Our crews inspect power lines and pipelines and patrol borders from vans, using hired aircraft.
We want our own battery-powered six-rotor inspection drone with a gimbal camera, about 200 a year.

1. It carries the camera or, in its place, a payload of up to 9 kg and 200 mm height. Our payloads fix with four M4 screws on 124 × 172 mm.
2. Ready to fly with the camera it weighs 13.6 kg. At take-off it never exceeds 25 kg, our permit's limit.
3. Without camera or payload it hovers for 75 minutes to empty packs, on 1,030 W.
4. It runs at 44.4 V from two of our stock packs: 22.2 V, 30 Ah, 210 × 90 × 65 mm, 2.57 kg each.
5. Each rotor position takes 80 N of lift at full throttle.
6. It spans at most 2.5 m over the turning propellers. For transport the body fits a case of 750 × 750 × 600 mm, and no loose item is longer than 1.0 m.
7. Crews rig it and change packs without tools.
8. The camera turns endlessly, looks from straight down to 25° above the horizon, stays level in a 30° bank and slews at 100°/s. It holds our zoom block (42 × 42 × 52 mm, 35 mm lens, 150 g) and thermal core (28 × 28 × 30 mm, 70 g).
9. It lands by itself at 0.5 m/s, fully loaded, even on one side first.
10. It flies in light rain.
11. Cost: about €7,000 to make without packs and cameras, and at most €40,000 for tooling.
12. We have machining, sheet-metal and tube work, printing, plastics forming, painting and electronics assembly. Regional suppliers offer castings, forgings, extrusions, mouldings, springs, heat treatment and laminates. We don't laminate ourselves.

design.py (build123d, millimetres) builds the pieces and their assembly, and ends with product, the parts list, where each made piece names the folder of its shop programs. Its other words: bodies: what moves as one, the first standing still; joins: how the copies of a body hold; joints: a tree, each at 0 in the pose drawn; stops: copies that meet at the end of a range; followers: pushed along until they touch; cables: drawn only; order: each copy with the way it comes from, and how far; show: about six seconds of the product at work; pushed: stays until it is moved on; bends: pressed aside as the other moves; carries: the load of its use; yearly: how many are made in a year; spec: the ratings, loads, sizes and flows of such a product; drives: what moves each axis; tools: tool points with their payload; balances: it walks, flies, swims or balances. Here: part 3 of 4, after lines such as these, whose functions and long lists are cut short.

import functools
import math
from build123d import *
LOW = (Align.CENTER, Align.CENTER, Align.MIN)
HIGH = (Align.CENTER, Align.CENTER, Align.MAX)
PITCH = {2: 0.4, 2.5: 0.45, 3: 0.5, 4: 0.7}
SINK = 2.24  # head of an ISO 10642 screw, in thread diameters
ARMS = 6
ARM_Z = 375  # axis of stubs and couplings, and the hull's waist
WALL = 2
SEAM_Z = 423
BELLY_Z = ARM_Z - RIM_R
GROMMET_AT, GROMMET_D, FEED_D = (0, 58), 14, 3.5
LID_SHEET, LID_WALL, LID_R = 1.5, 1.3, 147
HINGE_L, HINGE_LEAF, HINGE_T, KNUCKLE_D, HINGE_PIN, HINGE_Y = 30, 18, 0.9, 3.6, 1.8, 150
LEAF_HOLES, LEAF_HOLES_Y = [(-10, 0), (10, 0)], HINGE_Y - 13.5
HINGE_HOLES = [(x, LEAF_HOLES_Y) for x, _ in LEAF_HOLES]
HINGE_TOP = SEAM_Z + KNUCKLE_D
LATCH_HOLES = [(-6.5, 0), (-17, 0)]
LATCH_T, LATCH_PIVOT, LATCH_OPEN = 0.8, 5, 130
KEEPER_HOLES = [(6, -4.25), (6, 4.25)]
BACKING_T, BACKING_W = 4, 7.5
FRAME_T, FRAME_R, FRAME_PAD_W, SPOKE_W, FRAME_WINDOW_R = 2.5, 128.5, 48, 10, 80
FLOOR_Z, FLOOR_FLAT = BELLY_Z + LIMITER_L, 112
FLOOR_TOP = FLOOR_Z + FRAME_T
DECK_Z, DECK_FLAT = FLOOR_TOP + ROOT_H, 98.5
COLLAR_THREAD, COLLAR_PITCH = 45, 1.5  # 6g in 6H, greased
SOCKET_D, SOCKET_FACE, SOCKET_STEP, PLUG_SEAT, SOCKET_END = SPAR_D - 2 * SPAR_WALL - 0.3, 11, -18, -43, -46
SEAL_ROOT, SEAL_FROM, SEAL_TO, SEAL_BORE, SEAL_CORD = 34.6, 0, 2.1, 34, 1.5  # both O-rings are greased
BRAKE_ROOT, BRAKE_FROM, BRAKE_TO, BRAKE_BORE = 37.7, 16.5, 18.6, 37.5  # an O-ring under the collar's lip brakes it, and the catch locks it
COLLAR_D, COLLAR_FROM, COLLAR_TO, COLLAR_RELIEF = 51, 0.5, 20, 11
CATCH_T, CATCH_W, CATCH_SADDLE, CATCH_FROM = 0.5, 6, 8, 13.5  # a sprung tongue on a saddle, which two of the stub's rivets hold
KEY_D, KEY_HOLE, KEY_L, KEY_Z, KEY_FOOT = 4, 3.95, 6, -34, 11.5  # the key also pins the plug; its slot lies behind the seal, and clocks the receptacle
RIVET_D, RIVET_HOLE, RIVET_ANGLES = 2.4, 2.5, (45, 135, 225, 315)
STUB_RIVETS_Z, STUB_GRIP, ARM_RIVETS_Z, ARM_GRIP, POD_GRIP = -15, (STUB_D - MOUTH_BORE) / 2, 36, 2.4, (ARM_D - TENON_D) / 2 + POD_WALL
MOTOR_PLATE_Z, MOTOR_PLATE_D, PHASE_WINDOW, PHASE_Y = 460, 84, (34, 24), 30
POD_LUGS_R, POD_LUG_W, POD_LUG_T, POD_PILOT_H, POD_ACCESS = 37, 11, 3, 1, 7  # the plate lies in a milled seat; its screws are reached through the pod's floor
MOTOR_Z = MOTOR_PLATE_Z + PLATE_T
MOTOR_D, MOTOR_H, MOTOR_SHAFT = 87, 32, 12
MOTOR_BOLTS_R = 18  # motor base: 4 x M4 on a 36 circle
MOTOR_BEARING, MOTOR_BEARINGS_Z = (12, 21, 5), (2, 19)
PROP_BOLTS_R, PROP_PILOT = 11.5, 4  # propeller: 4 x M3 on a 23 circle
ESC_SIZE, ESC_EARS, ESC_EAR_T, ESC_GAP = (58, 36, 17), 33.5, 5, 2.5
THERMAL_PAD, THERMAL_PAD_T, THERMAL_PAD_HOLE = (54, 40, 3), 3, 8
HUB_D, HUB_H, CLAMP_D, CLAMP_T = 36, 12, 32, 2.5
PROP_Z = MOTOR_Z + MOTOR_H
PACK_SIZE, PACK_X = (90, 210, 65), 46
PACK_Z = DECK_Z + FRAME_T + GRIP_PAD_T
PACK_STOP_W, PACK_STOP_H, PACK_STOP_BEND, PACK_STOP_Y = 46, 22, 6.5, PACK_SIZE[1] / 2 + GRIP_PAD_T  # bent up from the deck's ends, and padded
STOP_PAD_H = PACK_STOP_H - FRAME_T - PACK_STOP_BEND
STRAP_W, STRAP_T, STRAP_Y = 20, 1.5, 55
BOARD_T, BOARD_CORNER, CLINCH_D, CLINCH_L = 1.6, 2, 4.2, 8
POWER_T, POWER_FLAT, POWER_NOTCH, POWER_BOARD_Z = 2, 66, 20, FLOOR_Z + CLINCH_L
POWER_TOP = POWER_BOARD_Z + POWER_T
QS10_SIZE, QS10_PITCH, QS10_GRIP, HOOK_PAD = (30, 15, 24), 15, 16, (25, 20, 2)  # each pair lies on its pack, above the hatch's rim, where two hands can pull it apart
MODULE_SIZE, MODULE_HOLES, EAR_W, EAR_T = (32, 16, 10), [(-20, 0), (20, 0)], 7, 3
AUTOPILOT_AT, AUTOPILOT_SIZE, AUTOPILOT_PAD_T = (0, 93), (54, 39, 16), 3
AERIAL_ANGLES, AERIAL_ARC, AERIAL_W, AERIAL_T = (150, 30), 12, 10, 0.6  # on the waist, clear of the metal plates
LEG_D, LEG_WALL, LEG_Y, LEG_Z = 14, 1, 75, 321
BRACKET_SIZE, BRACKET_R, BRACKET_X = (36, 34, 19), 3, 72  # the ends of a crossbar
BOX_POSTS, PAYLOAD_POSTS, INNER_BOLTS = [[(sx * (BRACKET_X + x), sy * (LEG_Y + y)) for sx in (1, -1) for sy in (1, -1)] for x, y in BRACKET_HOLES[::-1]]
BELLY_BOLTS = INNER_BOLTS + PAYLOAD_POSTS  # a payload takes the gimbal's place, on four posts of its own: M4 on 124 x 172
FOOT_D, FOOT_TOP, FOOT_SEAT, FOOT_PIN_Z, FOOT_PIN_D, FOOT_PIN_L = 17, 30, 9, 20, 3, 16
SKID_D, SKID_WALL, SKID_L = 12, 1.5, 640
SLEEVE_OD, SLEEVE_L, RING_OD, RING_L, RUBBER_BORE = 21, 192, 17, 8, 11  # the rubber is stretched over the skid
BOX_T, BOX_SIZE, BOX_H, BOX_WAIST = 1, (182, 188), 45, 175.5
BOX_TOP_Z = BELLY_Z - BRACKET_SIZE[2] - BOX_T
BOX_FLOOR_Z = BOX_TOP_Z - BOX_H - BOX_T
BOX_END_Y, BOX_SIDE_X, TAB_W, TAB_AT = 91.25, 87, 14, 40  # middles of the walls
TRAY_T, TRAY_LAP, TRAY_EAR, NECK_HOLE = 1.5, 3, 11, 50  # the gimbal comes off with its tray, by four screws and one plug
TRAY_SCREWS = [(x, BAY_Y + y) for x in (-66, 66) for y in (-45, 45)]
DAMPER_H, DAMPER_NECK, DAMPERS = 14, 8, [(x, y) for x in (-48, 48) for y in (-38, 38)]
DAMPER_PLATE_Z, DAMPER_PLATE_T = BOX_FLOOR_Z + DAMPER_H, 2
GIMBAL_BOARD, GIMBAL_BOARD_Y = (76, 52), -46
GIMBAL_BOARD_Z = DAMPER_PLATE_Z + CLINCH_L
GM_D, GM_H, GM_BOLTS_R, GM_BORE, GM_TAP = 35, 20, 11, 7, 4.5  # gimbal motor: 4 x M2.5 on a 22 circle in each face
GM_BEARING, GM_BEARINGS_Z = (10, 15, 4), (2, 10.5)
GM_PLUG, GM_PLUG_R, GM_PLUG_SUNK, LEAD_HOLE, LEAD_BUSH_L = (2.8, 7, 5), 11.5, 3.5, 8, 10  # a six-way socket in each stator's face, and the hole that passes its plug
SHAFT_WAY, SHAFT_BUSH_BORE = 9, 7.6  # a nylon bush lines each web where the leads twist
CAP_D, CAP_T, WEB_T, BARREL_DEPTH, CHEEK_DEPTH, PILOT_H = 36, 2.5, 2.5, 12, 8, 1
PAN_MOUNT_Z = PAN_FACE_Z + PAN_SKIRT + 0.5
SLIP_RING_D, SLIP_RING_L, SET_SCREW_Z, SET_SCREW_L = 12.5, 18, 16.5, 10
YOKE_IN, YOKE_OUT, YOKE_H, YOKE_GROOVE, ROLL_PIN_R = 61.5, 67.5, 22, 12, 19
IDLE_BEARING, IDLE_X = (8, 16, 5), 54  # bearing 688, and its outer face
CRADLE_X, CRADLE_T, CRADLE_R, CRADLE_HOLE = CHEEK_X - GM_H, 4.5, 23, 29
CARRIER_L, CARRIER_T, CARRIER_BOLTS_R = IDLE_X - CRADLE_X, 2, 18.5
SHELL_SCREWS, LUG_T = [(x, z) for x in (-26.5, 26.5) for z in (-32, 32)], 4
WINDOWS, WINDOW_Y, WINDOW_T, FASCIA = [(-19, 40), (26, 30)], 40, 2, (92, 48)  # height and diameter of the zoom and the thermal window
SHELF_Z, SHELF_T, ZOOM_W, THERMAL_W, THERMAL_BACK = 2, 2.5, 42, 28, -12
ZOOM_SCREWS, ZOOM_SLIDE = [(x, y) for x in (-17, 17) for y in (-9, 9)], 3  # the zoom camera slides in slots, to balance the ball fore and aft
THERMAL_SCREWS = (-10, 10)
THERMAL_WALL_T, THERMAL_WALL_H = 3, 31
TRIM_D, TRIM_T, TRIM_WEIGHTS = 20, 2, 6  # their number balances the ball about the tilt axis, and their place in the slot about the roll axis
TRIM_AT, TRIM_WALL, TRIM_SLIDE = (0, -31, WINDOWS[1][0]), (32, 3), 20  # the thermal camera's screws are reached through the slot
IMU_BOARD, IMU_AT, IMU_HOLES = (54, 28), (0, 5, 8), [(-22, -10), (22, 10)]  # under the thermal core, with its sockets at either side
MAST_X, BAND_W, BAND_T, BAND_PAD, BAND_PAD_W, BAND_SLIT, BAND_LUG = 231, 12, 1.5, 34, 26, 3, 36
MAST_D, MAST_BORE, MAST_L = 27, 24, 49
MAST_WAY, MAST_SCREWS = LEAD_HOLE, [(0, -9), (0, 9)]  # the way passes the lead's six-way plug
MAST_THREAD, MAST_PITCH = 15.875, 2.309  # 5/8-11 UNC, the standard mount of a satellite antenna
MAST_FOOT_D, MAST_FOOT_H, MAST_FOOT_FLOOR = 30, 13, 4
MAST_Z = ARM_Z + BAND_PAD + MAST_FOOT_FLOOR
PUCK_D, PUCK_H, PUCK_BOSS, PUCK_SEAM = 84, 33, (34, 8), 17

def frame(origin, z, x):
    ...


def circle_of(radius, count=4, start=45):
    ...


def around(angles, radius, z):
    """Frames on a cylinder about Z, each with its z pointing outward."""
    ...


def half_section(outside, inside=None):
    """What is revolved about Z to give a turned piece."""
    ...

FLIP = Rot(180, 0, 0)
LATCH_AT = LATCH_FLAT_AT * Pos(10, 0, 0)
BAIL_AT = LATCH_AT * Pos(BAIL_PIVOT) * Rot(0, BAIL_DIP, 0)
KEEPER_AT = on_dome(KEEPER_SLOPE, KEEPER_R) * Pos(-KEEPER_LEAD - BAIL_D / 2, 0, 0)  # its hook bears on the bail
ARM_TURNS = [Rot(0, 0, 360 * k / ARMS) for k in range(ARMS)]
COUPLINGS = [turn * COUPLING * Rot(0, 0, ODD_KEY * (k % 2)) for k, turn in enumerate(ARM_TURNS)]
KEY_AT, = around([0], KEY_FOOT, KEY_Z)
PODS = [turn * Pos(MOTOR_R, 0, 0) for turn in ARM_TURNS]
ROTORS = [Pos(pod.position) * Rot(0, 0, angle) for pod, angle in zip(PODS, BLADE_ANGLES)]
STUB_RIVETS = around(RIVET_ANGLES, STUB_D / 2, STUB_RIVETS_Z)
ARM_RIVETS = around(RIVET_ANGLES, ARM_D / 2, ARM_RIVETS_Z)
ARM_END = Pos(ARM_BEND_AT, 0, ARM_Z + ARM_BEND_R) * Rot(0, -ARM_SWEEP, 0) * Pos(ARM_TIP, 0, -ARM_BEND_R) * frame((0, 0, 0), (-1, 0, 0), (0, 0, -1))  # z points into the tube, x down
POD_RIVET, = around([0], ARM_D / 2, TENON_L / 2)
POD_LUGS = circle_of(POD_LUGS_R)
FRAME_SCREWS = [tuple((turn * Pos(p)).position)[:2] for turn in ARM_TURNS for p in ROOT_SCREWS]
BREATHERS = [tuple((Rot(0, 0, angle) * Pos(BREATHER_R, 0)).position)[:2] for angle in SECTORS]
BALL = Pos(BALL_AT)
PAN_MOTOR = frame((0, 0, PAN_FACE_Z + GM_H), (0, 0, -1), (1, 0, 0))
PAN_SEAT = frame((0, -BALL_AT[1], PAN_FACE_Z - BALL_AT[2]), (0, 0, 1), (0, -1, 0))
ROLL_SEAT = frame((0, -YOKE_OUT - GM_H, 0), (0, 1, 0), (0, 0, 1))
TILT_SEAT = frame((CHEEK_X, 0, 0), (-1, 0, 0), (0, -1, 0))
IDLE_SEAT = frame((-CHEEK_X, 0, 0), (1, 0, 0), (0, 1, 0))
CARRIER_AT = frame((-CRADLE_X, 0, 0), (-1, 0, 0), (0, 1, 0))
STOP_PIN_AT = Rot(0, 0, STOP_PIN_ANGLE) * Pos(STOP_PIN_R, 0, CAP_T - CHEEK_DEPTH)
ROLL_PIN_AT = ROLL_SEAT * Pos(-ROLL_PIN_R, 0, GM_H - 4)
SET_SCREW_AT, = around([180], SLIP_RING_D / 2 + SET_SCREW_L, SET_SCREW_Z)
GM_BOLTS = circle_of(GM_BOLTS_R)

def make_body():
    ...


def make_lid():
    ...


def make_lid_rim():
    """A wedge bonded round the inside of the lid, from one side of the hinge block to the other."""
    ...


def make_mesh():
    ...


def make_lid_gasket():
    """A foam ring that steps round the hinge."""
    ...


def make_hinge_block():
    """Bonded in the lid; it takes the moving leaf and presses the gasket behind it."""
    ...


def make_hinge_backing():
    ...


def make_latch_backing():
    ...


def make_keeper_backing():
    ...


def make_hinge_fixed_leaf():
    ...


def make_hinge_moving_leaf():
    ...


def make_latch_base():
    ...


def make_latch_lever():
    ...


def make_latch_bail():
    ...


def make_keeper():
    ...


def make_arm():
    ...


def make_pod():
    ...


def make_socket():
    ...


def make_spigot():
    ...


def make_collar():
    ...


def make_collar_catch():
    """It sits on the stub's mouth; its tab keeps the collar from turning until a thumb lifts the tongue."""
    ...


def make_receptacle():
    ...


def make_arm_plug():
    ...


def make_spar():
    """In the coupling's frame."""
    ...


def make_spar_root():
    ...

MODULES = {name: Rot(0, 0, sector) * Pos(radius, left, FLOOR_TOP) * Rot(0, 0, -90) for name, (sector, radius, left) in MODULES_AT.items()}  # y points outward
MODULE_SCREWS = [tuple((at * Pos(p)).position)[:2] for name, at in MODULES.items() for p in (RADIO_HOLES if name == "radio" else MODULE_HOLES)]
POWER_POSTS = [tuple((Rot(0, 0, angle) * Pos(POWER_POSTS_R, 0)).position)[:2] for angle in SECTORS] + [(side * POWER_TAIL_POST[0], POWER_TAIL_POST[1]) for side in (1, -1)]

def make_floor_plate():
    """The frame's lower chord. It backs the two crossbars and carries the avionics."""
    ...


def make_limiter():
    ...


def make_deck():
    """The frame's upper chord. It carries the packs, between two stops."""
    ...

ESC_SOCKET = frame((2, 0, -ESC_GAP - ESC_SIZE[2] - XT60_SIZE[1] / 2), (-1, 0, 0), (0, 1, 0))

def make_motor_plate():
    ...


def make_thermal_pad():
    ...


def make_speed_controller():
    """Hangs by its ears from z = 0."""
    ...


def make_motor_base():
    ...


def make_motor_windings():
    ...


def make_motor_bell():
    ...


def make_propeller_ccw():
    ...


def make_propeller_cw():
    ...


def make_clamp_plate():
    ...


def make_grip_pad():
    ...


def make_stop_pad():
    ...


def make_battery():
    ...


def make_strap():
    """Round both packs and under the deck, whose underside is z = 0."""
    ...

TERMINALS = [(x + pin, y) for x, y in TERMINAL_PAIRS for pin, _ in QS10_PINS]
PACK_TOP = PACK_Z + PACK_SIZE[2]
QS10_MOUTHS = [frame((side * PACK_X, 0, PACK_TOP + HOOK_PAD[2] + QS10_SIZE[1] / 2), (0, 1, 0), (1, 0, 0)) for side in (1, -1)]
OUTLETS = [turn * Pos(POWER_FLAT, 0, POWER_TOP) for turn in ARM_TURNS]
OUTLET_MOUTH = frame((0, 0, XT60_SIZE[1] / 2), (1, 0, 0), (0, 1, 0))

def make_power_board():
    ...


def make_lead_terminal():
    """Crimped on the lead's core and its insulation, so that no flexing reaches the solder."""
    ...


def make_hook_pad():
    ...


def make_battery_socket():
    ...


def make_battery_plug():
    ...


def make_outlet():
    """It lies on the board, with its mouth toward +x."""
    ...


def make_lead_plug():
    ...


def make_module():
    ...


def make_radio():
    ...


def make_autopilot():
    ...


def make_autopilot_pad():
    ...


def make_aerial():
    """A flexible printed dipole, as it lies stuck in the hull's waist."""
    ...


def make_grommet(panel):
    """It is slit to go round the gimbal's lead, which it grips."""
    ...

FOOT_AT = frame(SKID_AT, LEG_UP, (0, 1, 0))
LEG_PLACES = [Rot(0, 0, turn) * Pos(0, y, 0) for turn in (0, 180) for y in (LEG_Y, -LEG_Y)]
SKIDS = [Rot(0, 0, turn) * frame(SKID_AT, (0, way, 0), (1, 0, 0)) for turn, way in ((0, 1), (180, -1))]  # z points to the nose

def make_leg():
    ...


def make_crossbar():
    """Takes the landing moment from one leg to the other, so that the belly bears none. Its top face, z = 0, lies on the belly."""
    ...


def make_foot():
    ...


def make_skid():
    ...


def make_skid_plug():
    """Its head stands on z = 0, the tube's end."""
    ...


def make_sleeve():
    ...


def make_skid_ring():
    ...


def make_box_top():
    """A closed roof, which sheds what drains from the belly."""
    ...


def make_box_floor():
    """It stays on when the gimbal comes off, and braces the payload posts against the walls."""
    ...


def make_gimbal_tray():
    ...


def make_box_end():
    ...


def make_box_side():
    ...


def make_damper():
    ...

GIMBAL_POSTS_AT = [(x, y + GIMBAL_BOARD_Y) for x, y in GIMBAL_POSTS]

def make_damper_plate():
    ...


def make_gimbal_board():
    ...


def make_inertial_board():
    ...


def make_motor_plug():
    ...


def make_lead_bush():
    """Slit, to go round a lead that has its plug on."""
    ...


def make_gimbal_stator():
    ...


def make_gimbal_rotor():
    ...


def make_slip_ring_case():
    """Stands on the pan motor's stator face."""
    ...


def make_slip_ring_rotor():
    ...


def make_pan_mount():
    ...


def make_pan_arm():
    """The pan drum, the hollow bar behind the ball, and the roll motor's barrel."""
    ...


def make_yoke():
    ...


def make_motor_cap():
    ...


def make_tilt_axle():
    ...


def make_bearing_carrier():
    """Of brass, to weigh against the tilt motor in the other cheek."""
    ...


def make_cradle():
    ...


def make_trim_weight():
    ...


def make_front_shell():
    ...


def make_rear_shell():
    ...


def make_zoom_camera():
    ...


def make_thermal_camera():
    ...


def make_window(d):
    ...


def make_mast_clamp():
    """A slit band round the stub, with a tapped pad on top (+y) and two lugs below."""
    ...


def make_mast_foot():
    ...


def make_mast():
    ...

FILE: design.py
def make_antenna():
    with BuildPart() as puck:
        with BuildSketch(Plane.XZ) as section:
            with BuildLine():
                rim = (PUCK_D / 2, PUCK_H - 9)
                Polyline((0, PUCK_H), (0, 16), (MAST_THREAD / 2, 16), (MAST_THREAD / 2, 0), (PUCK_BOSS[0] / 2, 0), (PUCK_BOSS[0] / 2, PUCK_BOSS[1]),
                         (PUCK_D / 2 - 8, PUCK_BOSS[1] + 2), (PUCK_D / 2, PUCK_BOSS[1] + 8), rim)
                EllipticalCenterArc((0, rim[1]), PUCK_D / 2, 9, start_angle=0, arc_size=90)
            make_face()
        revolve(axis=Axis.Z)
        revolve(half_section([(PUCK_D, PUCK_SEAM - 0.5), (PUCK_D, PUCK_SEAM)], [(PUCK_D - 1, PUCK_SEAM - 0.5), (PUCK_D - 1, PUCK_SEAM)]), Axis.Z, mode=Mode.SUBTRACT)
        with Locations(*around((0, 90, 180, 270), PUCK_D / 2 - 1, PUCK_SEAM + 3)):
            Sphere(2.4)  # the heads of the cover's screws
    return puck.part


# ---------------------------------------------------------------- standard parts
@functools.cache
def make_screw(kind, d, length):
    """Its bearing face, or the top of a sunk or headless screw, is z = 0 and its shank points to -z."""
    tip = [(0.6, -length), (d, 0.8 * d - length)] if kind == "TAPPING" else [(0.76 * d, -length), (d, 0.12 * d - length)]
    cap = {2: 3.8, 2.5: 4.5, 3: 5.5}.get(d)
    head = {"ISO4762": lambda: [(d, 0), (cap, 0), (cap, 0.9 * d), (cap - 0.15 * d, d)],
            "ISO7380": lambda: [(d, 0), (1.9 * d, 0), (1.9 * d, 0.1 * d), (1.55 * d, 0.36 * d), (0.9 * d, 0.55 * d)],
            "ISO10642": lambda: [(d, (1 - SINK) * d / 2), (SINK * d, 0)],
            "ISO4026": lambda: [(d, 0)],
            "ISO7045": lambda: [(d, 0), (2 * d, 0), (2 * d, 0.4 * d), (1.2 * d, 0.84 * d)],
            "TAPPING": lambda: [(d, 0), (1.9 * d, 0), (1.9 * d, 0.45 * d), (1.25 * d, 0.83 * d)]}[kind]()
    with BuildPart() as screw:
        revolve(half_section(tip + head), Axis.Z)
        with BuildSketch(Plane.XY.offset(head[-1][1])):
            if kind in ("ISO7045", "TAPPING"):
                Rectangle(d, 0.25 * d)
                Rectangle(0.25 * d, d)
            else:
                RegularPolygon(0.4 * d if kind == "ISO4762" else 0.32 * d, 6, major_radius=False)
        extrude(amount=-0.4 * d, mode=Mode.SUBTRACT)
    return screw.part


@functools.cache
def make_spacer(outside, bore, length):
    with BuildPart() as spacer:
        Cylinder(outside / 2, length, align=LOW)
        Hole(bore / 2)
        chamfer(spacer.edges().filter_by(GeomType.CIRCLE), 0.15)
    return spacer.part


@functools.cache
def make_standoff(flats, d, length, stud):
    """Male-female: it stands on z = 0 with its stud toward -z."""
    with BuildPart() as standoff:
        with BuildSketch():
            RegularPolygon(flats / 2, 6, major_radius=False)
        extrude(amount=length)
        Cylinder(d / 2, stud, align=HIGH)
        with Locations((0, 0, length)):
            Cylinder(d / 2, min(length - 0.8, 10), align=HIGH, mode=Mode.SUBTRACT)
    return standoff.part


def make_lock_nut(d):
    flats, high = {3: (5.5, 4), 4: (7, 5)}[d]
    with BuildPart() as nut:
        with BuildSketch():
            RegularPolygon(flats / 2, 6, major_radius=False)
        extrude(amount=0.6 * high)
        Cylinder(flats / 2 - 0.15, high, align=LOW)
        Hole(d / 2)
    return nut.part


@functools.cache
def make_pin(d, length):
    with BuildPart() as pin:
        Cylinder(d / 2, length, align=LOW)
        chamfer(pin.edges().filter_by(GeomType.CIRCLE), 0.1 * d)
    return pin.part


def make_spring_pin():
    with BuildPart() as pin:
        add(make_pin(FOOT_PIN_D, FOOT_PIN_L))
        Hole(FOOT_PIN_D / 2 - 0.6)
        Box(FOOT_PIN_D, 0.3, FOOT_PIN_L, align=(Align.MIN, Align.CENTER, Align.MIN), mode=Mode.SUBTRACT)
    return pin.part


def make_insert(d, length):
    with BuildPart() as insert:
        Cylinder(d / 2 + 0.5, length, align=HIGH)
        Hole(d / 2)
    return insert.part


def make_rivet(grip):
    """As set, with its mandrel."""
    with BuildPart() as rivet:
        revolve(half_section([(2.6, -grip - 2.4), (3.5, -grip - 1.1), (RIVET_D, -grip - 0.1), (RIVET_D, 0), (4.6, 0), (4.6, 0.3), (3, 0.8)]), Axis.Z)
        with Locations((0, 0, 0.8)):
            Hole(0.75, 1)
    return rivet.part


def make_clinch_nut():
    with BuildPart() as nut:
        revolve(half_section([(CLINCH_D, -0.9), (CLINCH_D, 0), (6.3, 0), (6.3, 1.5)], [(3, -0.9), (3, 1.5)]), Axis.Z)
    return nut.part


def make_seal(bore):
    with BuildPart() as seal:
        Torus((bore + SEAL_CORD) / 2, SEAL_CORD / 2)
    return seal.part


# ---------------------------------------------------------------- assembly
HINGE_AT = Pos(0, HINGE_Y, SEAM_Z + KNUCKLE_D / 2)
MAST_AT = Pos(MAST_X, 0, 0)
CLAMP_AT = frame((MAST_X, 0, ARM_Z), (1, 0, 0), (0, 1, 0))
SIDES = [Rot(0, 0, 0), Rot(0, 0, 180)]
BRACKETS = [(x, y) for x in (BRACKET_X, -BRACKET_X) for y in (LEG_Y, -LEG_Y)]
CROSS_BOLTS = [frame((x, y + math.copysign(BRACKET_SIZE[1] / 2, y), LEG_Z), (0, y, 0), (1, 0, 0)) for x, y in BRACKETS]
SLEEVE_AT = (SKID_L - SLEEVE_L) / 2
RINGS_AT = [LEG_Y - (FOOT_D + RING_L) / 2, LEG_Y + (FOOT_D + RING_L) / 2, SKID_L / 2 - SLEEVE_L - RING_L / 2]
GIMBAL_MOTORS = [PAN_MOTOR, BALL * ROLL_SEAT, BALL * TILT_SEAT]
CAPS = [BALL * seat * Pos(0, 0, -depth) for seat, depth in ((PAN_SEAT, BARREL_DEPTH), (ROLL_SEAT, BARREL_DEPTH), (TILT_SEAT, CHEEK_DEPTH))]
AXLE_AT = BALL * IDLE_SEAT * Pos(0, 0, -CHEEK_DEPTH)
IDLE_BEARING_AT = BALL * CARRIER_AT * Pos(0, 0, CARRIER_L - IDLE_BEARING[2])
TRIM = BALL * frame(TRIM_AT, (0, -1, 0), (1, 0, 0))
WALLS_Z = BOX_TOP_Z - BOX_H / 2
DAMPER_PLATE_TOP = DAMPER_PLATE_Z + DAMPER_PLATE_T
MOTOR_PLUGS = [at * Pos(GM_PLUG_R, 0, GM_PLUG_SUNK) for at in GIMBAL_MOTORS]
SHAFT_BUSHES = [*[BALL * seat * Pos(0, 0, -WEB_T) for seat in (PAN_SEAT, ROLL_SEAT, TILT_SEAT)], BALL * ROLL_SEAT * Pos(0, 0, GM_H)]
CONTROLLER_PLUG = Pos(0, 0, MOTOR_PLATE_Z) * ESC_SOCKET


def each(frames, points, z=0, turn=Rot()):
    return [at * Pos(x, y, z) * turn for at in frames for x, y in points]


def copies(places, piece):
    return [place * piece for place in places]


if __name__ == "__main__":
    WORLD = [Location()]
    CENTRE = [(0, 0)]
    button_m3, sunk_m3, module, lead_plug = make_screw("ISO7380", 3, 8), make_screw("ISO10642", 3, 10), make_module(), make_lead_plug()
    box_post = make_standoff(7, 4, BOX_H, 8)
    assembly = Compound(children=[
        Location() * make_body(),  # Hull-1
        Location() * make_lid(),  # Lid-1
        *copies(each(WORLD, BREATHERS, BELLY_Z + WALL), make_mesh()),  # Breather mesh

        Location() * make_lid_rim(),  # Lid rim-1
        Pos(0, 0, SEAM_Z) * make_lid_gasket(),  # Lid gasket-1
        Location() * make_hinge_block(),  # Hinge block-1
        Pos(0, LEAF_HOLES_Y, SEAM_Z - WALL - BACKING_T) * make_hinge_backing(),  # Hinge backing-1
        HINGE_AT * make_hinge_fixed_leaf(),  # Hinge fixed leaf-1
        HINGE_AT * make_hinge_moving_leaf(),  # Hinge moving leaf-1
        HINGE_AT * Pos(-HINGE_L / 2, 0, 0) * Rot(0, 90, 0) * make_pin(HINGE_PIN, HINGE_L),  # Hinge pin-1
        *copies(each(WORLD, HINGE_HOLES, SEAM_Z + HINGE_T), make_screw("ISO10642", 2, 8)),  # Hinge screw
        *copies(each(WORLD, HINGE_HOLES, HINGE_TOP - HINGE_T, FLIP), make_screw("ISO10642", 2, 5)),  # Lid screw
        *copies(each(WORLD, HINGE_HOLES, HINGE_TOP + 0.5, FLIP), make_insert(2, 3)),  # Lid insert
        LATCH_AT * make_latch_base(),  # Latch base-1
        LATCH_AT * make_latch_lever(),  # Latch lever-1
        BAIL_AT * make_latch_bail(),  # Latch bail-1
        LATCH_AT * Pos(0, 0, -WALL - BACKING_T) * make_latch_backing(),  # Latch backing-1
        KEEPER_AT * make_keeper(),  # Keeper-1
        KEEPER_AT * Pos(0, 0, -LID_WALL - BACKING_T) * make_keeper_backing(),  # Keeper backing-1
        *copies(each([LATCH_AT], LATCH_HOLES, LATCH_T), make_screw("ISO7045", 2.5, 8)),  # Latch screw
        *copies(each([KEEPER_AT], KEEPER_HOLES, LATCH_T), make_screw("ISO7045", 2.5, 6)),  # Keeper screw

        *copies(ARM_TURNS, make_arm()),  # Arm
        *copies(PODS, make_pod()),  # Pod
        *copies(ARM_TURNS, make_spar_root()),  # Spar root
        *copies(COUPLINGS, make_spar()),  # Spar
        *copies(COUPLINGS, make_socket()),  # Socket
        *copies(COUPLINGS, make_spigot()),  # Spigot
        *copies(COUPLINGS, make_collar()),  # Collar
        *copies(COUPLINGS, make_receptacle()),  # Arm receptacle
        *copies(COUPLINGS, make_arm_plug()),  # Arm plug
        *copies(each(COUPLINGS, CENTRE, (SEAL_FROM + SEAL_TO) / 2), make_seal(SEAL_BORE)),  # Coupling seal
        *copies(each(COUPLINGS, CENTRE, (BRAKE_FROM + BRAKE_TO) / 2), make_seal(BRAKE_BORE)),  # Collar friction ring
        *copies([at * KEY_AT for at in COUPLINGS], make_pin(KEY_D, KEY_L)),  # Key pin
        *copies([at * rivet for at in COUPLINGS for rivet in STUB_RIVETS[1:3]], make_rivet(STUB_GRIP)),  # Blind rivet
        *copies(COUPLINGS, make_collar_catch()),  # Collar catch
        *copies([at * rivet * Pos(0, 0, CATCH_T) for at in COUPLINGS for rivet in STUB_RIVETS[::3]], make_rivet(STUB_GRIP + CATCH_T)),  # Catch rivet
        *copies([at * rivet for at in COUPLINGS for rivet in ARM_RIVETS], make_rivet(ARM_GRIP)),  # Arm rivet
        *copies([turn * ARM_END * POD_RIVET for turn in ARM_TURNS], make_rivet(POD_GRIP)),  # Pod rivet

        *copies(each(PODS, CENTRE, MOTOR_PLATE_Z), make_motor_plate()),  # Motor plate
        *copies(each(PODS, POD_LUGS, MOTOR_Z), make_clinch_nut()),  # Plate nut
        *copies(each(PODS, POD_LUGS, MOTOR_PLATE_Z - POD_LUG_T, FLIP), make_screw("ISO4762", 3, 10)),  # Pod screw
        *copies(each(PODS, circle_of(MOTOR_BOLTS_R), MOTOR_PLATE_Z, FLIP), make_screw("ISO7380", 4, 8)),  # Motor screw
        *copies(each(PODS, CENTRE, MOTOR_PLATE_Z - THERMAL_PAD_T), make_thermal_pad()),  # Thermal pad
        *copies(each(PODS, CENTRE, MOTOR_PLATE_Z), make_speed_controller()),  # Speed controller
        *copies(each(PODS, circle_of(ESC_EARS, 2, 0), MOTOR_PLATE_Z - ESC_EAR_T, FLIP), button_m3),  # Controller screw
        *copies([pod * CONTROLLER_PLUG for pod in PODS], lead_plug),  # Controller plug
        *copies(each(PODS, CENTRE, MOTOR_Z), make_motor_base()),  # Motor base
        *copies(each(PODS, CENTRE, MOTOR_Z), make_motor_windings()),  # Motor windings
        *copies([pod * Pos(0, 0, MOTOR_Z + z) for pod in PODS for z in MOTOR_BEARINGS_Z], make_spacer(MOTOR_BEARING[1], *MOTOR_BEARING[::2])),  # Motor bearing
        *copies(each(ROTORS, CENTRE, MOTOR_Z), make_motor_bell()),  # Motor bell
        *copies(each(ROTORS[0::2], CENTRE, PROP_Z), make_propeller_cw()),  # Propeller CW
        *copies(each(ROTORS[1::2], CENTRE, PROP_Z), make_propeller_ccw()),  # Propeller CCW
        *copies(each(ROTORS, CENTRE, PROP_Z + HUB_H), make_clamp_plate()),  # Clamp plate
        *copies(each(ROTORS, circle_of(PROP_BOLTS_R), PROP_Z + HUB_H + CLAMP_T), make_screw("ISO4762", 3, 20)),  # Propeller screw

        Pos(0, 0, FLOOR_Z) * make_floor_plate(),  # Floor plate-1
        *copies(each(WORLD, FRAME_SCREWS, FLOOR_Z, FLIP), sunk_m3),  # Floor screw
        *copies(each(WORLD, POWER_POSTS, FLOOR_Z), make_spacer(CLINCH_D, 3, CLINCH_L)),  # Board standoff
        *copies(each(WORLD, GIMBAL_POSTS_AT, DAMPER_PLATE_Z), make_spacer(CLINCH_D, 3, CLINCH_L)),  # Clinch standoff
        *copies(each(WORLD, POWER_POSTS, POWER_TOP) + each(WORLD, GIMBAL_POSTS_AT, GIMBAL_BOARD_Z + BOARD_T), make_screw("ISO7380", 3, 6)),  # Board screw
        Pos(0, 0, POWER_BOARD_Z) * make_power_board(),  # Power board-1
        *copies(each(WORLD, TERMINALS, POWER_TOP), make_lead_terminal()),  # Lead terminal
        *copies([Pos(at.position.X, -QS10_SIZE[2] / 2, PACK_TOP) for at in QS10_MOUTHS], make_hook_pad()),  # Hook pad
        *copies(QS10_MOUTHS, make_battery_socket()),  # Battery socket
        *copies(QS10_MOUTHS, make_battery_plug()),  # Battery plug
        *copies(OUTLETS, make_outlet()),  # Outlet
        *copies([at * OUTLET_MOUTH for at in OUTLETS], lead_plug),  # Outlet plug
        *copies([MODULES["5 V A"], MODULES["5 V B"]], module),  # Regulator 5 V
        MODULES["12 V"] * module,  # Regulator 12 V-1
        MODULES["receiver"] * module,  # Command receiver-1
        MODULES["radio"] * make_radio(),  # Video radio-1
        *copies(each(WORLD, MODULE_SCREWS, FLOOR_TOP + EAR_T), make_screw("ISO7380", 2.5, 5)),  # Module screw
        Pos(*AUTOPILOT_AT, FLOOR_TOP) * make_autopilot_pad(),  # Damping pad-1
        Pos(*AUTOPILOT_AT, FLOOR_TOP + AUTOPILOT_PAD_T) * make_autopilot(),  # Flight controller-1
        Pos(*GROMMET_AT, BELLY_Z) * make_grommet(WALL),  # Grommet-1
        *copies([Pos(0, 0, ARM_Z) * Rot(0, 0, angle) for angle in AERIAL_ANGLES], make_aerial()),  # Aerial
        Pos(0, 0, DECK_Z) * make_deck(),  # Deck-1
        *copies(each(WORLD, FRAME_SCREWS, DECK_Z + FRAME_T), sunk_m3),  # Deck screw
        *copies(each(SIDES, [(PACK_X, 0)], DECK_Z + FRAME_T), make_grip_pad()),  # Grip pad
        *copies([side * frame((0, PACK_STOP_Y, DECK_Z + PACK_STOP_H - STOP_PAD_H / 2), (0, -1, 0), (1, 0, 0)) for side in SIDES], make_stop_pad()),  # Stop pad
        *copies(each(SIDES, [(PACK_X, 0)], PACK_Z), make_battery()),  # Battery
        *copies(each(SIDES, [(0, STRAP_Y)], DECK_Z), make_strap()),  # Battery strap

        *copies(each(SIDES, [(0, LEG_Y)], BELLY_Z), make_crossbar()),  # Crossbar
        *copies(each(WORLD, BELLY_BOLTS, BELLY_Z), make_limiter()),  # Compression limiter
        *copies(each(WORLD, BELLY_BOLTS, FLOOR_TOP), make_screw("ISO7380", 4, 14)),  # Belly bolt
        *copies(LEG_PLACES, make_leg()),  # Leg
        *copies(CROSS_BOLTS, make_screw("ISO4762", 3, 40)),  # Leg bolt
        *copies(each(CROSS_BOLTS, CENTRE, -BRACKET_SIZE[1], FLIP), make_lock_nut(3)),  # Leg nut
        *copies([at * FOOT_AT for at in LEG_PLACES], make_foot()),  # Foot
        *copies([at * FOOT_AT * Pos(-FOOT_PIN_L / 2, 0, FOOT_PIN_Z) * Rot(0, 90, 0) for at in LEG_PLACES], make_spring_pin()),  # Foot pin
        *copies(SKIDS, make_skid()),  # Skid
        *copies([at * turn * Pos(0, 0, SKID_L / 2) for at in SKIDS for turn in (Rot(), FLIP)], make_skid_plug()),  # Skid plug
        *copies([at * Pos(0, 0, way * z) for at in SKIDS for z in RINGS_AT for way in (1, -1)], make_skid_ring()),  # Skid ring
        *copies(each(SKIDS, CENTRE, SLEEVE_AT), make_sleeve()),  # Front sleeve
        *copies(each(SKIDS, CENTRE, -SLEEVE_AT), make_sleeve()),  # Rear sleeve

        Pos(0, 0, BOX_TOP_Z) * make_box_top(),  # Box top-1
        Pos(*GROMMET_AT, BOX_TOP_Z + BOX_T) * FLIP * make_grommet(BOX_T),  # Box grommet-1
        *copies(each(WORLD, BOX_POSTS, BOX_TOP_Z, FLIP), box_post),  # Box post
        *copies(each(WORLD, PAYLOAD_POSTS, BOX_TOP_Z, FLIP), box_post),  # Payload post
        *copies([side * frame((0, BOX_END_Y - BOX_T / 2, WALLS_Z), (0, 1, 0), (1, 0, 0)) for side in SIDES], make_box_end()),  # Box end
        *copies([side * frame((BOX_SIDE_X - BOX_T / 2, 0, WALLS_Z), (1, 0, 0), (0, 1, 0)) for side in SIDES], make_box_side()),  # Box side
        Pos(0, 0, BOX_FLOOR_Z) * make_box_floor(),  # Box floor-1
        *copies(each(WORLD, BOX_POSTS, BOX_FLOOR_Z, FLIP), make_screw("ISO7380", 4, 8)),  # Box screw
        *copies(each(WORLD, TRAY_SCREWS, BOX_FLOOR_Z + BOX_T), make_clinch_nut()),  # Tray nut
        Pos(0, 0, BOX_FLOOR_Z - TRAY_T) * make_gimbal_tray(),  # Gimbal tray-1
        *copies(each(WORLD, TRAY_SCREWS, BOX_FLOOR_Z - TRAY_T, FLIP), make_screw("ISO7380", 3, 6)),  # Tray screw
        *copies(each(WORLD, DAMPERS, BOX_FLOOR_Z), make_damper()),  # Damper
        Pos(0, 0, DAMPER_PLATE_Z) * make_damper_plate(),  # Damper plate-1
        Pos(0, GIMBAL_BOARD_Y, GIMBAL_BOARD_Z) * make_gimbal_board(),  # Gimbal board-1

        Pos(0, 0, PAN_MOUNT_Z) * make_pan_mount(),  # Pan mount-1
        *copies(each(WORLD, GM_BOLTS, DAMPER_PLATE_TOP), make_screw("ISO4762", 2.5, 16)),  # Mount screw
        PAN_MOTOR * FLIP * Pos(GM_PLUG_R, 0, 3) * make_lead_bush(),  # Lead bush-1
        MAST_AT * Pos(0, 0, MAST_Z - LEAD_BUSH_L) * make_lead_bush(),  # Lead bush-2
        *copies(SHAFT_BUSHES, make_spacer(SHAFT_WAY - 0.1, SHAFT_BUSH_BORE, WEB_T)),  # Shaft bush
        PAN_MOTOR * FLIP * make_slip_ring_case(),  # Slip ring case-1
        PAN_MOTOR * FLIP * make_slip_ring_rotor(),  # Slip ring rotor-1
        Pos(0, 0, PAN_MOUNT_Z) * SET_SCREW_AT * make_screw("ISO4026", 3, SET_SCREW_L),  # Set screw-1
        *copies(GIMBAL_MOTORS, make_gimbal_stator()),  # Gimbal stator
        *copies([at * Pos(0, 0, z) for at in GIMBAL_MOTORS for z in GM_BEARINGS_Z], make_spacer(GM_BEARING[1], *GM_BEARING[::2])),  # Gimbal motor bearing
        *copies(GIMBAL_MOTORS, make_gimbal_rotor()),  # Gimbal rotor
        *copies(MOTOR_PLUGS, make_motor_plug()),  # Motor plug
        BALL * make_pan_arm(),  # Pan arm-1
        BALL * make_yoke(),  # Yoke-1
        *copies(CAPS, make_motor_cap()),  # Motor cap
        *copies(each(CAPS[:2], GM_BOLTS, 0, FLIP), make_screw("ISO10642", 2.5, 16)),  # Barrel screw
        *copies(each(CAPS[2:], GM_BOLTS, 0, FLIP), make_screw("ISO10642", 2.5, 12)),  # Cheek screw
        *copies(each([BALL * ROLL_SEAT], GM_BOLTS, GM_H + YOKE_OUT - YOKE_IN), make_screw("ISO10642", 2.5, 10)),  # Yoke screw
        AXLE_AT * make_tilt_axle(),  # Tilt axle-1
        *copies(each([AXLE_AT], GM_BOLTS, 0, FLIP), make_screw("ISO10642", 2.5, 6)),  # Axle screw
        BALL * IDLE_SEAT * STOP_PIN_AT * make_pin(2, 10),  # Tilt stop pin-1
        BALL * ROLL_PIN_AT * make_pin(3, 10),  # Roll stop pin-1
        IDLE_BEARING_AT * make_spacer(10.6, *IDLE_BEARING[::2]),  # Idle bearing inner ring-1
        IDLE_BEARING_AT * make_spacer(IDLE_BEARING[1], 10.7, IDLE_BEARING[2]),  # Idle bearing outer ring-1
        BALL * CARRIER_AT * make_bearing_carrier(),  # Bearing carrier-1
        *copies(each([BALL * CARRIER_AT], circle_of(CARRIER_BOLTS_R), CARRIER_T), make_screw("TAPPING", 2.2, 6.5)),  # Carrier screw
        BALL * make_cradle(),  # Cradle-1
        *copies(each([BALL * TILT_SEAT], GM_BOLTS, GM_H + CRADLE_T), make_screw("ISO4762", 2.5, 8)),  # Cradle screw
        *copies([TRIM * Pos(0, 0, k * TRIM_T) for k in range(TRIM_WEIGHTS)], make_trim_weight()),  # Trim weight
        TRIM * Pos(0, 0, TRIM_WEIGHTS * TRIM_T) * make_screw("ISO7380", 4, 25),  # Trim screw-1
        TRIM * Pos(0, 0, -TRIM_WALL[1]) * FLIP * make_lock_nut(4),  # Trim nut-1
        BALL * make_zoom_camera(),  # Zoom camera-1
        BALL * make_thermal_camera(),  # Thermal camera-1
        *copies(each([BALL], ZOOM_SCREWS, SHELF_Z + SHELF_T), make_screw("ISO4762", 2, 6)),  # Camera screw
        *copies([BALL * frame((x, THERMAL_BACK - THERMAL_WALL_T, WINDOWS[1][0]), (0, -1, 0), (1, 0, 0)) for x in THERMAL_SCREWS], make_screw("ISO4762", 2, 6)),  # Camera screw
        BALL * Pos(IMU_AT) * make_inertial_board(),  # Inertial board-1
        *copies(each([BALL * Pos(IMU_AT)], IMU_HOLES, BOARD_T), make_screw("TAPPING", 2.2, 6.5)),  # Inertial board screw
        BALL * make_front_shell(),  # Front shell-1
        BALL * make_rear_shell(),  # Rear shell-1
        *copies([BALL * frame((x, -LUG_T / 2 - 3, z), (0, -1, 0), (1, 0, 0)) for x, z in SHELL_SCREWS], make_screw("TAPPING", 2.9, 16)),  # Shell screw
        BALL * frame((0, WINDOW_Y, WINDOWS[0][0]), (0, 1, 0), (1, 0, 0)) * make_window(WINDOWS[0][1]),  # Zoom window-1
        BALL * frame((0, WINDOW_Y, WINDOWS[1][0]), (0, 1, 0), (1, 0, 0)) * make_window(WINDOWS[1][1]),  # Thermal window-1

        CLAMP_AT * make_mast_clamp(),  # Mast clamp-1
        CLAMP_AT * Pos(7, -BAND_LUG, 0) * Rot(0, 90, 0) * make_screw("ISO4762", 3, 14),  # Clamp screw-1
        MAST_AT * Pos(0, 0, MAST_Z - MAST_FOOT_FLOOR) * make_mast_foot(),  # Mast foot-1
        *copies(each([MAST_AT], MAST_SCREWS, MAST_Z), make_screw("ISO10642", 2.5, 8)),  # Mast screw
        MAST_AT * Pos(0, 0, MAST_Z) * make_mast(),  # Mast-1
        MAST_AT * Pos(0, 0, MAST_Z + MAST_L) * make_antenna(),  # Satellite antenna-1
    ])


# ---------------------------------------------------------------- product
X, Y, Z = Vector(1, 0, 0), Vector(0, 1, 0), Vector(0, 0, 1)
GREY, BLACK = "#5b5e70 paint", "black anodised"


def named(name, first=1, count=1):
    return [f"{name}-{first + k}" for k in range(count)]


def batch(name, k, count):
    """The k-th set (from 0) of so many copies."""
    return named(name, k * count + 1, count)


def pointing(at, way=Z):
    return (at * Pos(way)).position - at.position


def made(folder, material, finish, **more):
    return {"folder": folder, "material": material, "finish": finish, **more}


def unit(name, material, finish, grams, **more):
    return {"bought": name, "material": material, "finish": finish, "grams": grams, **more}


def screw(name, finish="blackened steel"):
    return {"bought": name, "finish": finish}


def thread(d, start, end, male=False, pitch=None):
    return {"male": male, "d": d, "pitch": pitch or PITCH[d], "from": list(start), "to": list(end)}


def tapped(d, points, start, end):
    return [thread(d, (x, y, start), (x, y, end)) for x, y in points]


def standoff(d, length, stud):
    return [thread(d, (0, 0, 0), (0, 0, -stud), True), thread(d, (0, 0, length), (0, 0, length - min(length - 0.8, 10)))]


def put(names, way, travel=30):
    return {"put": [names] if isinstance(names, str) else names, "from": list(way), "travel": travel}


def group(name, first, *steps):
    return {"group": name, "steps": [{"put": [first] if isinstance(first, str) else first}, *steps]}


# Every machine screw is set with medium threadlocker. The metal joints of spars and arms are bonded with epoxy; the stubs' mouths are bored,
# and bedded on the spars in polyurethane. The rivets are set wet.
ALU, CAST = "aluminium 6061-T6", "aluminium A356"
MOTOR = "brushless outrunner motor 8110, 115 KV, 12S to 52 V, 40 A, two bearings 6801"
GIMBAL_MOTOR = "hollow-shaft gimbal motor 2808 with magnetic encoder, 12 V, 0.06 N m, two bearings 6700"
LATCH = "toggle latch 40 x 15, wire bail, stainless steel, 200 N"
SLIP_RING = "capsule slip ring 12.5, 24 ways, 24 V 2 A"
LEAD_PLUG = "XT60 plug with two signal pins, 60 A"
BOX_POST = "male-female hexagon standoff M4 x 45 + 8, 7 across flats, aluminium"
SHORT_RIVET = "blind rivet 2.4 x 6, dome, aluminium, grip 2 to 4"
LONG_RIVET = "blind rivet 2.4 x 8, dome, aluminium, grip 4 to 6"
PIECES = {
    "Hull": made("hull", "PA6", GREY),
    "Lid": made("lid", "PC", GREY),
    "Breather mesh": unit("woven filter disc 26, stainless", "stainless steel", "steel", 0.5),
    "Lid rim": made("lid_rim", "PA12", "black plastic"),
    "Lid gasket": made("lid_gasket", "foam", "black foam"),
    "Hinge block": made("hinge_block", "PA12", "black plastic"),
    "Hinge backing": made("hinge_backing", ALU, "aluminium"),
    "Latch backing": made("latch_backing", ALU, "aluminium"),
    "Keeper backing": made("keeper_backing", ALU, "aluminium"),
    "Hinge fixed leaf": unit("brass loose-pin hinge 30 x 36, three-knuckle leaf", "brass", "brass", 5),
    "Hinge moving leaf": unit("brass loose-pin hinge 30 x 36, two-knuckle leaf", "brass", "brass", 4),
    "Hinge pin": unit("brass hinge pin 1.8 x 30", "brass", "brass", 0.6),
    "Hinge screw": screw("ISO10642 M2x8"),
    "Lid screw": screw("ISO10642 M2x5"),
    "Lid insert": {"bought": "INSERT M2x3"},
    "Latch base": unit(LATCH, "stainless steel", "chrome", 1.8),
    "Latch lever": unit(LATCH, "stainless steel", "chrome", 2.5),
    "Latch bail": unit(LATCH, "stainless steel", "chrome", 1.1),
    "Keeper": unit("catch plate for toggle latch 40, 15 wide, stainless steel, 250 N", "stainless steel", "chrome", 1.1),
    "Latch screw": screw("ISO7045 M2.5x8", "stainless steel"),
    "Keeper screw": screw("ISO7045 M2.5x6", "stainless steel"),

    "Arm": made("arm", ALU, GREY),
    "Pod": made("pod", CAST, GREY),
    "Spar root": made("spar_root", CAST, "aluminium"),
    "Spar": made("spar", ALU, "aluminium"),
    "Socket": made("socket", ALU, BLACK, threads=[thread(COLLAR_THREAD, (0, 0, 0), (0, 0, SOCKET_FACE), True, COLLAR_PITCH)]),
    "Spigot": made("spigot", ALU, BLACK),
    "Collar": made("collar", ALU, BLACK, threads=[thread(COLLAR_THREAD, (0, 0, COLLAR_FROM), (0, 0, COLLAR_RELIEF), False, COLLAR_PITCH)]),
    "Arm receptacle": unit("round blind-mate connector receptacle 27, keyed, two 60 A contacts and a signal pair that float by 0.3", "PBT and gilded brass", "black plastic", 18),
    "Arm plug": unit("round blind-mate connector plug 27, two 60 A contacts and a signal pair", "PBT and gilded brass", "black plastic", 15),
    "Coupling seal": {"bought": f"ORING {SEAL_BORE}x{SEAL_CORD}"},
    "Collar friction ring": {"bought": f"ORING {BRAKE_BORE}x{SEAL_CORD}"},
    "Key pin": unit(f"half-knurled pin {KEY_D} x {KEY_L}, stainless", "stainless steel", "steel", 0.6),
    "Blind rivet": unit(LONG_RIVET, "aluminium", BLACK, 0.2, set=True),
    "Collar catch": made("collar_catch", "stainless steel 304", "stainless steel"),
    "Catch rivet": unit(LONG_RIVET, "aluminium", BLACK, 0.2, set=True),
    "Arm rivet": unit(SHORT_RIVET, "aluminium", BLACK, 0.15, set=True),
    "Pod rivet": unit(SHORT_RIVET, "aluminium", GREY, 0.15, set=True),

    "Motor plate": made("motor_plate", ALU, BLACK),
    "Plate nut": {"bought": "CLINCH M3"},
    "Pod screw": screw("ISO4762 M3x10", "stainless steel"),
    "Motor screw": screw("ISO7380 M4x8"),
    "Thermal pad": made("thermal_pad", "silicone", "light blue rubber"),
    "Speed controller": unit("brushless speed controller 60 A, 14S 60 V, with input capacitors and surge clamp, potted in a finned case", "aluminium", "dark grey anodised", 70),
    "Controller screw": screw("ISO7380 M3x8"),
    "Controller plug": unit(LEAD_PLUG, "nylon and gilded brass", "yellow plastic", 3.5),
    "Motor base": unit(MOTOR, "aluminium 7075", BLACK, 33, threads=tapped(4, circle_of(MOTOR_BOLTS_R), 0, 5)),
    "Motor windings": unit(MOTOR, "copper on silicon steel", "dark copper", 155),
    "Motor bearing": unit(MOTOR, "steel", "steel", 6),
    "Motor bell": unit(MOTOR, "aluminium and steel", BLACK, 105, threads=tapped(3, circle_of(PROP_BOLTS_R), MOTOR_H, MOTOR_H - 6.5)),
    "Propeller CW": unit("carbon propeller 28 x 8.4 inch, clockwise", "carbon fibre", "#2b2c30 plastic", 92),
    "Propeller CCW": unit("carbon propeller 28 x 8.4 inch, anticlockwise", "carbon fibre", "#2b2c30 plastic", 92),
    "Clamp plate": made("clamp_plate", ALU, BLACK),
    "Propeller screw": screw("ISO4762 M3x20"),

    "Floor plate": made("floor_plate", ALU, BLACK),
    "Floor screw": screw("ISO10642 M3x10"),
    "Board standoff": {"bought": f"STANDOFF M3x{CLINCH_L}"},
    "Board screw": screw("ISO7380 M3x6"),
    "Power board": made("power_board", "FR4", "green"),
    "Lead terminal": unit("board-in crimp terminal for 8 AWG, with insulation grip, 6 mm pin, 180 A", "tinned copper", "steel", 3.5),
    "Hook pad": unit("self-adhesive hook-and-loop pad pair 25 x 20", "nylon fabric", "black fabric", 0.5),
    "Battery socket": unit("QS10 cable socket, 180 A, 300 A briefly", "nylon and gilded brass", "black plastic", 16),
    "Battery plug": unit("QS10-S anti-spark plug, 180 A, 300 A briefly", "nylon and gilded brass", "black plastic", 18),
    "Outlet": unit("XT60 board socket with two signal pins, right-angled, 60 A", "nylon and gilded brass", "yellow plastic", 4),
    "Outlet plug": unit(LEAD_PLUG, "nylon and gilded brass", "yellow plastic", 3.5),

    "Regulator 5 V": unit("step-down regulator 60 V to 5 V, 3 A, cased", "aluminium", "blue anodised", 12),
    "Regulator 12 V": unit("step-down regulator 60 V to 12 V, 4 A, cased", "aluminium", "blue anodised", 12),
    "Command receiver": unit("radio command receiver 5 V 0.5 W", "plastic", "black plastic", 8),
    "Video radio": unit("video and telemetry radio 12 V 6 W", "aluminium", "grey anodised", 48),
    "Module screw": screw("ISO7380 M2.5x5"),
    "Aerial": unit("self-adhesive dipole aerial 36 x 10, with coaxial lead", "copper on polyimide", "black plastic", 1),
    "Damping pad": made("damping_pad", "foam", "grey foam"),
    "Flight controller": unit("flight controller 5 V 2.5 W, with inertial sensors and barometer", "plastic", "orange plastic", 42),
    "Grommet": unit("rubber grommet, slit, for a 14 mm hole, 14 x 10, 2 mm panel", "rubber", "black rubber", 1.1, flexible=True),
    "Deck": made("deck", ALU, BLACK),
    "Deck screw": screw("ISO10642 M3x10"),
    "Grip pad": made("grip_pad", "foam", "black foam"),
    "Stop pad": made("stop_pad", "foam", "black foam"),
    "Battery": unit("semi-solid lithium polymer battery pack 6S 22.2 V 30 Ah, with protection board and thermistor", "lithium polymer", "#27344f plastic", 2570),
    "Battery strap": unit("hook-and-loop battery strap 20 x 600, with buckle", "webbing", "black fabric", 12, flexible=True),

    "Crossbar": made("crossbar", "aluminium 7075-T6", BLACK),
    "Compression limiter": made("limiter", ALU, "aluminium"),
    "Belly bolt": screw("ISO7380 M4x14"),
    "Leg": made("leg", "alloy steel 42CrMo4", "black paint"),
    "Leg bolt": screw("ISO4762 M3x40", "stainless steel"),
    "Leg nut": {"bought": "ISO10511 M3"},
    "Foot": made("foot", ALU, "aluminium"),
    "Foot pin": unit("slotted spring pin 3 x 16, stainless", "stainless spring steel 301", "steel", 0.55, flexible=True),
    "Skid": made("skid", "aluminium 7075-T6", "dark grey anodised"),
    "Skid plug": unit("tube plug 12 x 1.5, round", "LDPE", "black plastic", 0.5),
    "Skid ring": made("skid_ring", "rubber EPDM", "black rubber"),
    "Front sleeve": made("sleeve", "foam", "#b8242a foam"),
    "Rear sleeve": made("sleeve", "foam", "#2a2a2c foam"),

    "Box top": made("box_top", ALU, BLACK),
    "Box grommet": unit("rubber grommet, slit, for a 14 mm hole, 14 x 10, 1 mm panel", "rubber", "black rubber", 1, flexible=True),
    "Box post": unit(BOX_POST, "aluminium", BLACK, 5, threads=standoff(4, BOX_H, 8)),
    "Payload post": unit(BOX_POST, "aluminium", BLACK, 5, threads=standoff(4, BOX_H, 8)),
    "Box end": made("box_end", ALU, BLACK),
    "Box side": made("box_side", ALU, BLACK),
    "Box floor": made("box_floor", ALU, BLACK),
    "Box screw": screw("ISO7380 M4x8"),
    "Tray nut": {"bought": "CLINCH M3"},
    "Gimbal tray": made("gimbal_tray", ALU, BLACK),
    "Tray screw": screw("ISO7380 M3x6"),
    "Damper": unit("gimbal damper ball 16 x 14, for 8 mm holes", "silicone", "black rubber", 2, flexible=True),
    "Damper plate": made("damper_plate", ALU, BLACK),
    "Clinch standoff": {"bought": f"STANDOFF M3x{CLINCH_L}"},
    "Gimbal board": made("gimbal_board", "FR4", "green"),

    "Pan mount": made("pan_mount", ALU, BLACK),
    "Mount screw": screw("ISO4762 M2.5x16"),
    "Lead bush": unit("slit nylon sleeve 7.9 x 5.5 x 10", "nylon", "white plastic", 0.3),
    "Shaft bush": unit("nylon sleeve 8.9 x 7.6 x 2.5", "nylon", "white plastic", 0.05),
    "Slip ring case": unit(SLIP_RING, "plastic", "black plastic", 4),
    "Slip ring rotor": unit(SLIP_RING, "plastic and gold", "brass", 2),
    "Set screw": screw(f"ISO4026 M3x{SET_SCREW_L}"),
    "Gimbal stator": unit(GIMBAL_MOTOR, "copper on silicon steel", "dark copper", 32, threads=tapped(2.5, GM_BOLTS, 0, GM_TAP + 0.5)),
    "Gimbal motor bearing": unit(GIMBAL_MOTOR, "steel", "steel", 2),
    "Gimbal rotor": unit(GIMBAL_MOTOR, "aluminium and steel", BLACK, 24, threads=tapped(2.5, GM_BOLTS, GM_H, GM_H - GM_TAP)),
    "Motor plug": unit("JST SH plug, 6 ways", "nylon", "white plastic", 0.1),
    "Pan arm": made("pan_arm", CAST, "black paint"),
    "Yoke": made("yoke", CAST, "black paint"),
    "Motor cap": made("motor_cap", ALU, BLACK),
    "Barrel screw": screw("ISO10642 M2.5x16"),
    "Cheek screw": screw("ISO10642 M2.5x12"),
    "Yoke screw": screw("ISO10642 M2.5x10"),
    "Tilt axle": made("tilt_axle", ALU, BLACK),
    "Axle screw": screw("ISO10642 M2.5x6"),
    "Tilt stop pin": {"bought": "ISO2338 2x10"},
    "Roll stop pin": {"bought": "ISO2338 3x10"},
    "Idle bearing inner ring": {"bought": "BEARING 688"},
    "Idle bearing outer ring": {"bought": "BEARING 688"},
    "Bearing carrier": made("bearing_carrier", "brass C360", "brass"),
    "Carrier screw": screw("TAPPING 2.2x6.5"),
    "Cradle": made("cradle", "PA12", "grey plastic"),
    "Cradle screw": screw("ISO4762 M2.5x8"),
    "Trim weight": made("trim_weight", "stainless steel 304", "stainless steel"),
    "Trim screw": screw("ISO7380 M4x25", "stainless steel"),
    "Trim nut": {"bought": "ISO10511 M4"},
    "Zoom camera": unit("zoom camera block, 10 x, 12 V 3 W", "aluminium and glass", "black plastic", 150, threads=tapped(2, ZOOM_SCREWS, SHELF_Z, SHELF_Z - 4.5)),
    "Thermal camera": unit("thermal camera core 640 x 512, 12 V 1.2 W", "aluminium and germanium", "dark grey anodised", 70,
                           threads=[thread(2, (x, THERMAL_BACK, WINDOWS[1][0]), (x, THERMAL_BACK + 4.5, WINDOWS[1][0])) for x in THERMAL_SCREWS]),
    "Camera screw": screw("ISO4762 M2x6"),
    "Inertial board": made("inertial_board", "FR4", "green"),
    "Inertial board screw": screw("TAPPING 2.2x6.5"),
    "Front shell": made("front_shell", "PA12", "black paint"),
    "Rear shell": made("rear_shell", "PA12", "black paint"),
    "Shell screw": screw("TAPPING 2.9x16"),
    "Zoom window": unit("coated glass window 39 x 2", "glass", "clear", 6),
    "Thermal window": unit("germanium window 29 x 2", "germanium", "#30303a plastic", 7),

    "Mast clamp": made("mast_clamp", ALU, "aluminium"),
    "Clamp screw": screw("ISO4762 M3x14", "stainless steel"),
    "Mast foot": made("mast_foot", ALU, "aluminium"),
    "Mast screw": screw("ISO10642 M2.5x8", "stainless steel"),
    "Mast": made("mast", ALU, "#45464f paint", threads=[thread(MAST_THREAD, (0, 0, MAST_L + 4), (0, 0, MAST_L + 14), True, MAST_PITCH)]),
    "Satellite antenna": unit("satellite antenna with receiver and compass, 5 V 0.6 W, 5/8-11 mount", "ASA", GREY, 85,
                              threads=[thread(MAST_THREAD, (0, 0, 0), (0, 0, 16), False, MAST_PITCH)]),
}

PROPELLERS = [f"Propeller {'CCW' if k % 2 else 'CW'}-{k // 2 + 1}" for k in range(ARMS)]


def gimbal_motor(k):
    """The fixed parts of the pan (0), roll (1) or tilt (2) motor."""
    return [f"Gimbal stator-{k + 1}", *batch("Gimbal motor bearing", k, 2)]


BODIES = {
    "frame": ["Hull-1"],
    **{f"rotor {k + 1}": [f"Motor bell-{k + 1}", PROPELLERS[k], f"Clamp plate-{k + 1}", *batch("Propeller screw", k, 4)] for k in range(ARMS)},
    "pan arm": ["Pan arm-1", "Gimbal rotor-1", "Slip ring rotor-1", *gimbal_motor(1), "Motor plug-2", *named("Shaft bush", 1, 2), *named("Motor cap", 1, 2), *named("Barrel screw", 1, 8)],
    "yoke": ["Yoke-1", "Gimbal rotor-2", *gimbal_motor(2), "Motor plug-3", *named("Shaft bush", 3, 2), "Motor cap-3", *named("Cheek screw", 1, 4), *named("Yoke screw", 1, 4), "Tilt axle-1",
             *named("Axle screw", 1, 4), "Tilt stop pin-1", "Roll stop pin-1", "Idle bearing inner ring-1"],
    "ball": ["Cradle-1", "Gimbal rotor-3", "Idle bearing outer ring-1", "Bearing carrier-1", *named("Carrier screw", 1, 4), *named("Cradle screw", 1, 4),
             *named("Trim weight", 1, TRIM_WEIGHTS), "Trim screw-1", "Trim nut-1", "Zoom camera-1", "Thermal camera-1", *named("Camera screw", 1, 6), "Inertial board-1", *named("Inertial board screw", 1, 2),
             "Front shell-1", "Rear shell-1", *named("Shell screw", 1, 4), "Zoom window-1", "Thermal window-1"],
    "lid": ["Lid-1", "Lid rim-1", "Hinge block-1", "Hinge moving leaf-1", *named("Lid screw", 1, 2), *named("Lid insert", 1, 2), "Keeper-1", "Keeper backing-1", *named("Keeper screw", 1, 2)],
    "latch lever": ["Latch lever-1"],
    "latch bail": ["Latch bail-1"],
}

JOINS = [
    ["Lid gasket-1", "Hull-1", "glue"], ["Hinge block-1", "Lid-1", "glue"], ["Lid rim-1", "Lid-1", "glue"],
    ["Hinge pin-1", "Hinge fixed leaf-1", "glue"],  # a drop of threadlocker, so that it can still be driven out
    *[[insert, "Hinge block-1", "press"] for insert in named("Lid insert", 1, 2)],
    *[join for n in range(1, ARMS + 1) for join in (
        [f"Spar-{n}", f"Spar root-{n}", "glue"], [f"Spar-{n}", "Hull-1", "glue"], [f"Socket-{n}", f"Spar-{n}", "glue"], [f"Spigot-{n}", f"Arm-{n}", "glue"],
        [f"Pod-{n}", f"Arm-{n}", "glue"], [f"Key pin-{n}", f"Spigot-{n}", "press"], [f"Arm plug-{n}", f"Spigot-{n}", "glue"],
        [f"Arm receptacle-{n}", f"Socket-{n}", "glue"],  # in silicone, so that a worn one can be drawn out with its lead
        [f"Outlet-{n}", "Power board-1", "solder"], [f"Outlet plug-{n}", f"Outlet-{n}", "press"], [f"Controller plug-{n}", f"Speed controller-{n}", "press"],
        *[[nut, f"Motor plate-{n}", "press"] for nut in batch("Plate nut", n - 1, 4)])],
    ["Grommet-1", "Hull-1", "snap"], ["Box grommet-1", "Box top-1", "snap"], *[[stuck, "Hull-1", "glue"] for stuck in named("Aerial", 1, 2) + named("Breather mesh", 1, len(BREATHERS))],
    *[[post, "Floor plate-1", "press"] for post in named("Board standoff", 1, len(POWER_POSTS))],
    ["Damping pad-1", "Floor plate-1", "glue"], ["Flight controller-1", "Damping pad-1", "glue"],
    # The plugs hold by their sprung contacts, the straps and the two halves of each hook pad by hook and loop; all are undone by hand
    *[join for n in (1, 2) for join in (
        [f"Hook pad-{n}", f"Battery-{n}", "glue"], [f"Battery socket-{n}", f"Hook pad-{n}", "glue"], [f"Battery plug-{n}", f"Battery socket-{n}", "press"], [f"Grip pad-{n}", "Deck-1", "glue"],
        [f"Stop pad-{n}", "Deck-1", "glue"], [f"Battery strap-{n}", "Battery-1", "tie"], [f"Battery strap-{n}", "Battery-2", "tie"],
        *[[f"Box {wall}-{n}", plate, "glue"] for wall in ("end", "side") for plate in ("Box top-1", "Box floor-1")],  # which also seals the tabs' slots
        [f"Front sleeve-{n}", f"Skid-{n}", "press"], [f"Rear sleeve-{n}", f"Skid-{n}", "press"])],
    *[[ring, f"Skid-{k + 1}", "press"] for k in (0, 1) for ring in batch("Skid ring", k, 6)],
    *[join for n in range(1, 5) for join in (
        [f"Foot-{n}", f"Leg-{n}", "glue"], [f"Foot pin-{n}", f"Foot-{n}", "press"], [f"Foot-{n}", f"Skid-{(n + 1) // 2}", "glue"],
        [f"Skid plug-{n}", f"Skid-{(n + 1) // 2}", "press"], [f"Lead terminal-{n}", "Power board-1", "solder"], [f"Tray nut-{n}", "Box floor-1", "press"],
        [f"Damper-{n}", "Gimbal tray-1", "snap"], [f"Damper-{n}", "Damper plate-1", "snap"], [f"Clinch standoff-{n}", "Damper plate-1", "press"])],
    ["Slip ring rotor-1", "Gimbal rotor-1", "glue"], ["Tilt stop pin-1", "Yoke-1", "glue"], ["Roll stop pin-1", "Yoke-1", "glue"], ["Lead bush-1", "Pan mount-1", "glue"],
    *[[f"Motor plug-{n}", f"Gimbal stator-{n}", "press"] for n in (1, 2, 3)],
    *[[f"Shaft bush-{n}", "Pan arm-1" if n < 3 else "Yoke-1", "glue"] for n in range(1, 5)],
    ["Idle bearing outer ring-1", "Bearing carrier-1", "press"],
    ["Zoom window-1", "Front shell-1", "glue"], ["Thermal window-1", "Front shell-1", "glue"],
    ["Mast clamp-1", "Hull-1", "clamp"], ["Mast-1", "Mast foot-1", "glue"], ["Lead bush-2", "Mast foot-1", "glue"],
]


def hinge(name, on, moves, at, axis, **more):
    return {"name": name, "type": "hinge", "on": on, "moves": moves, "at": list(at), "axis": list(axis), **more}
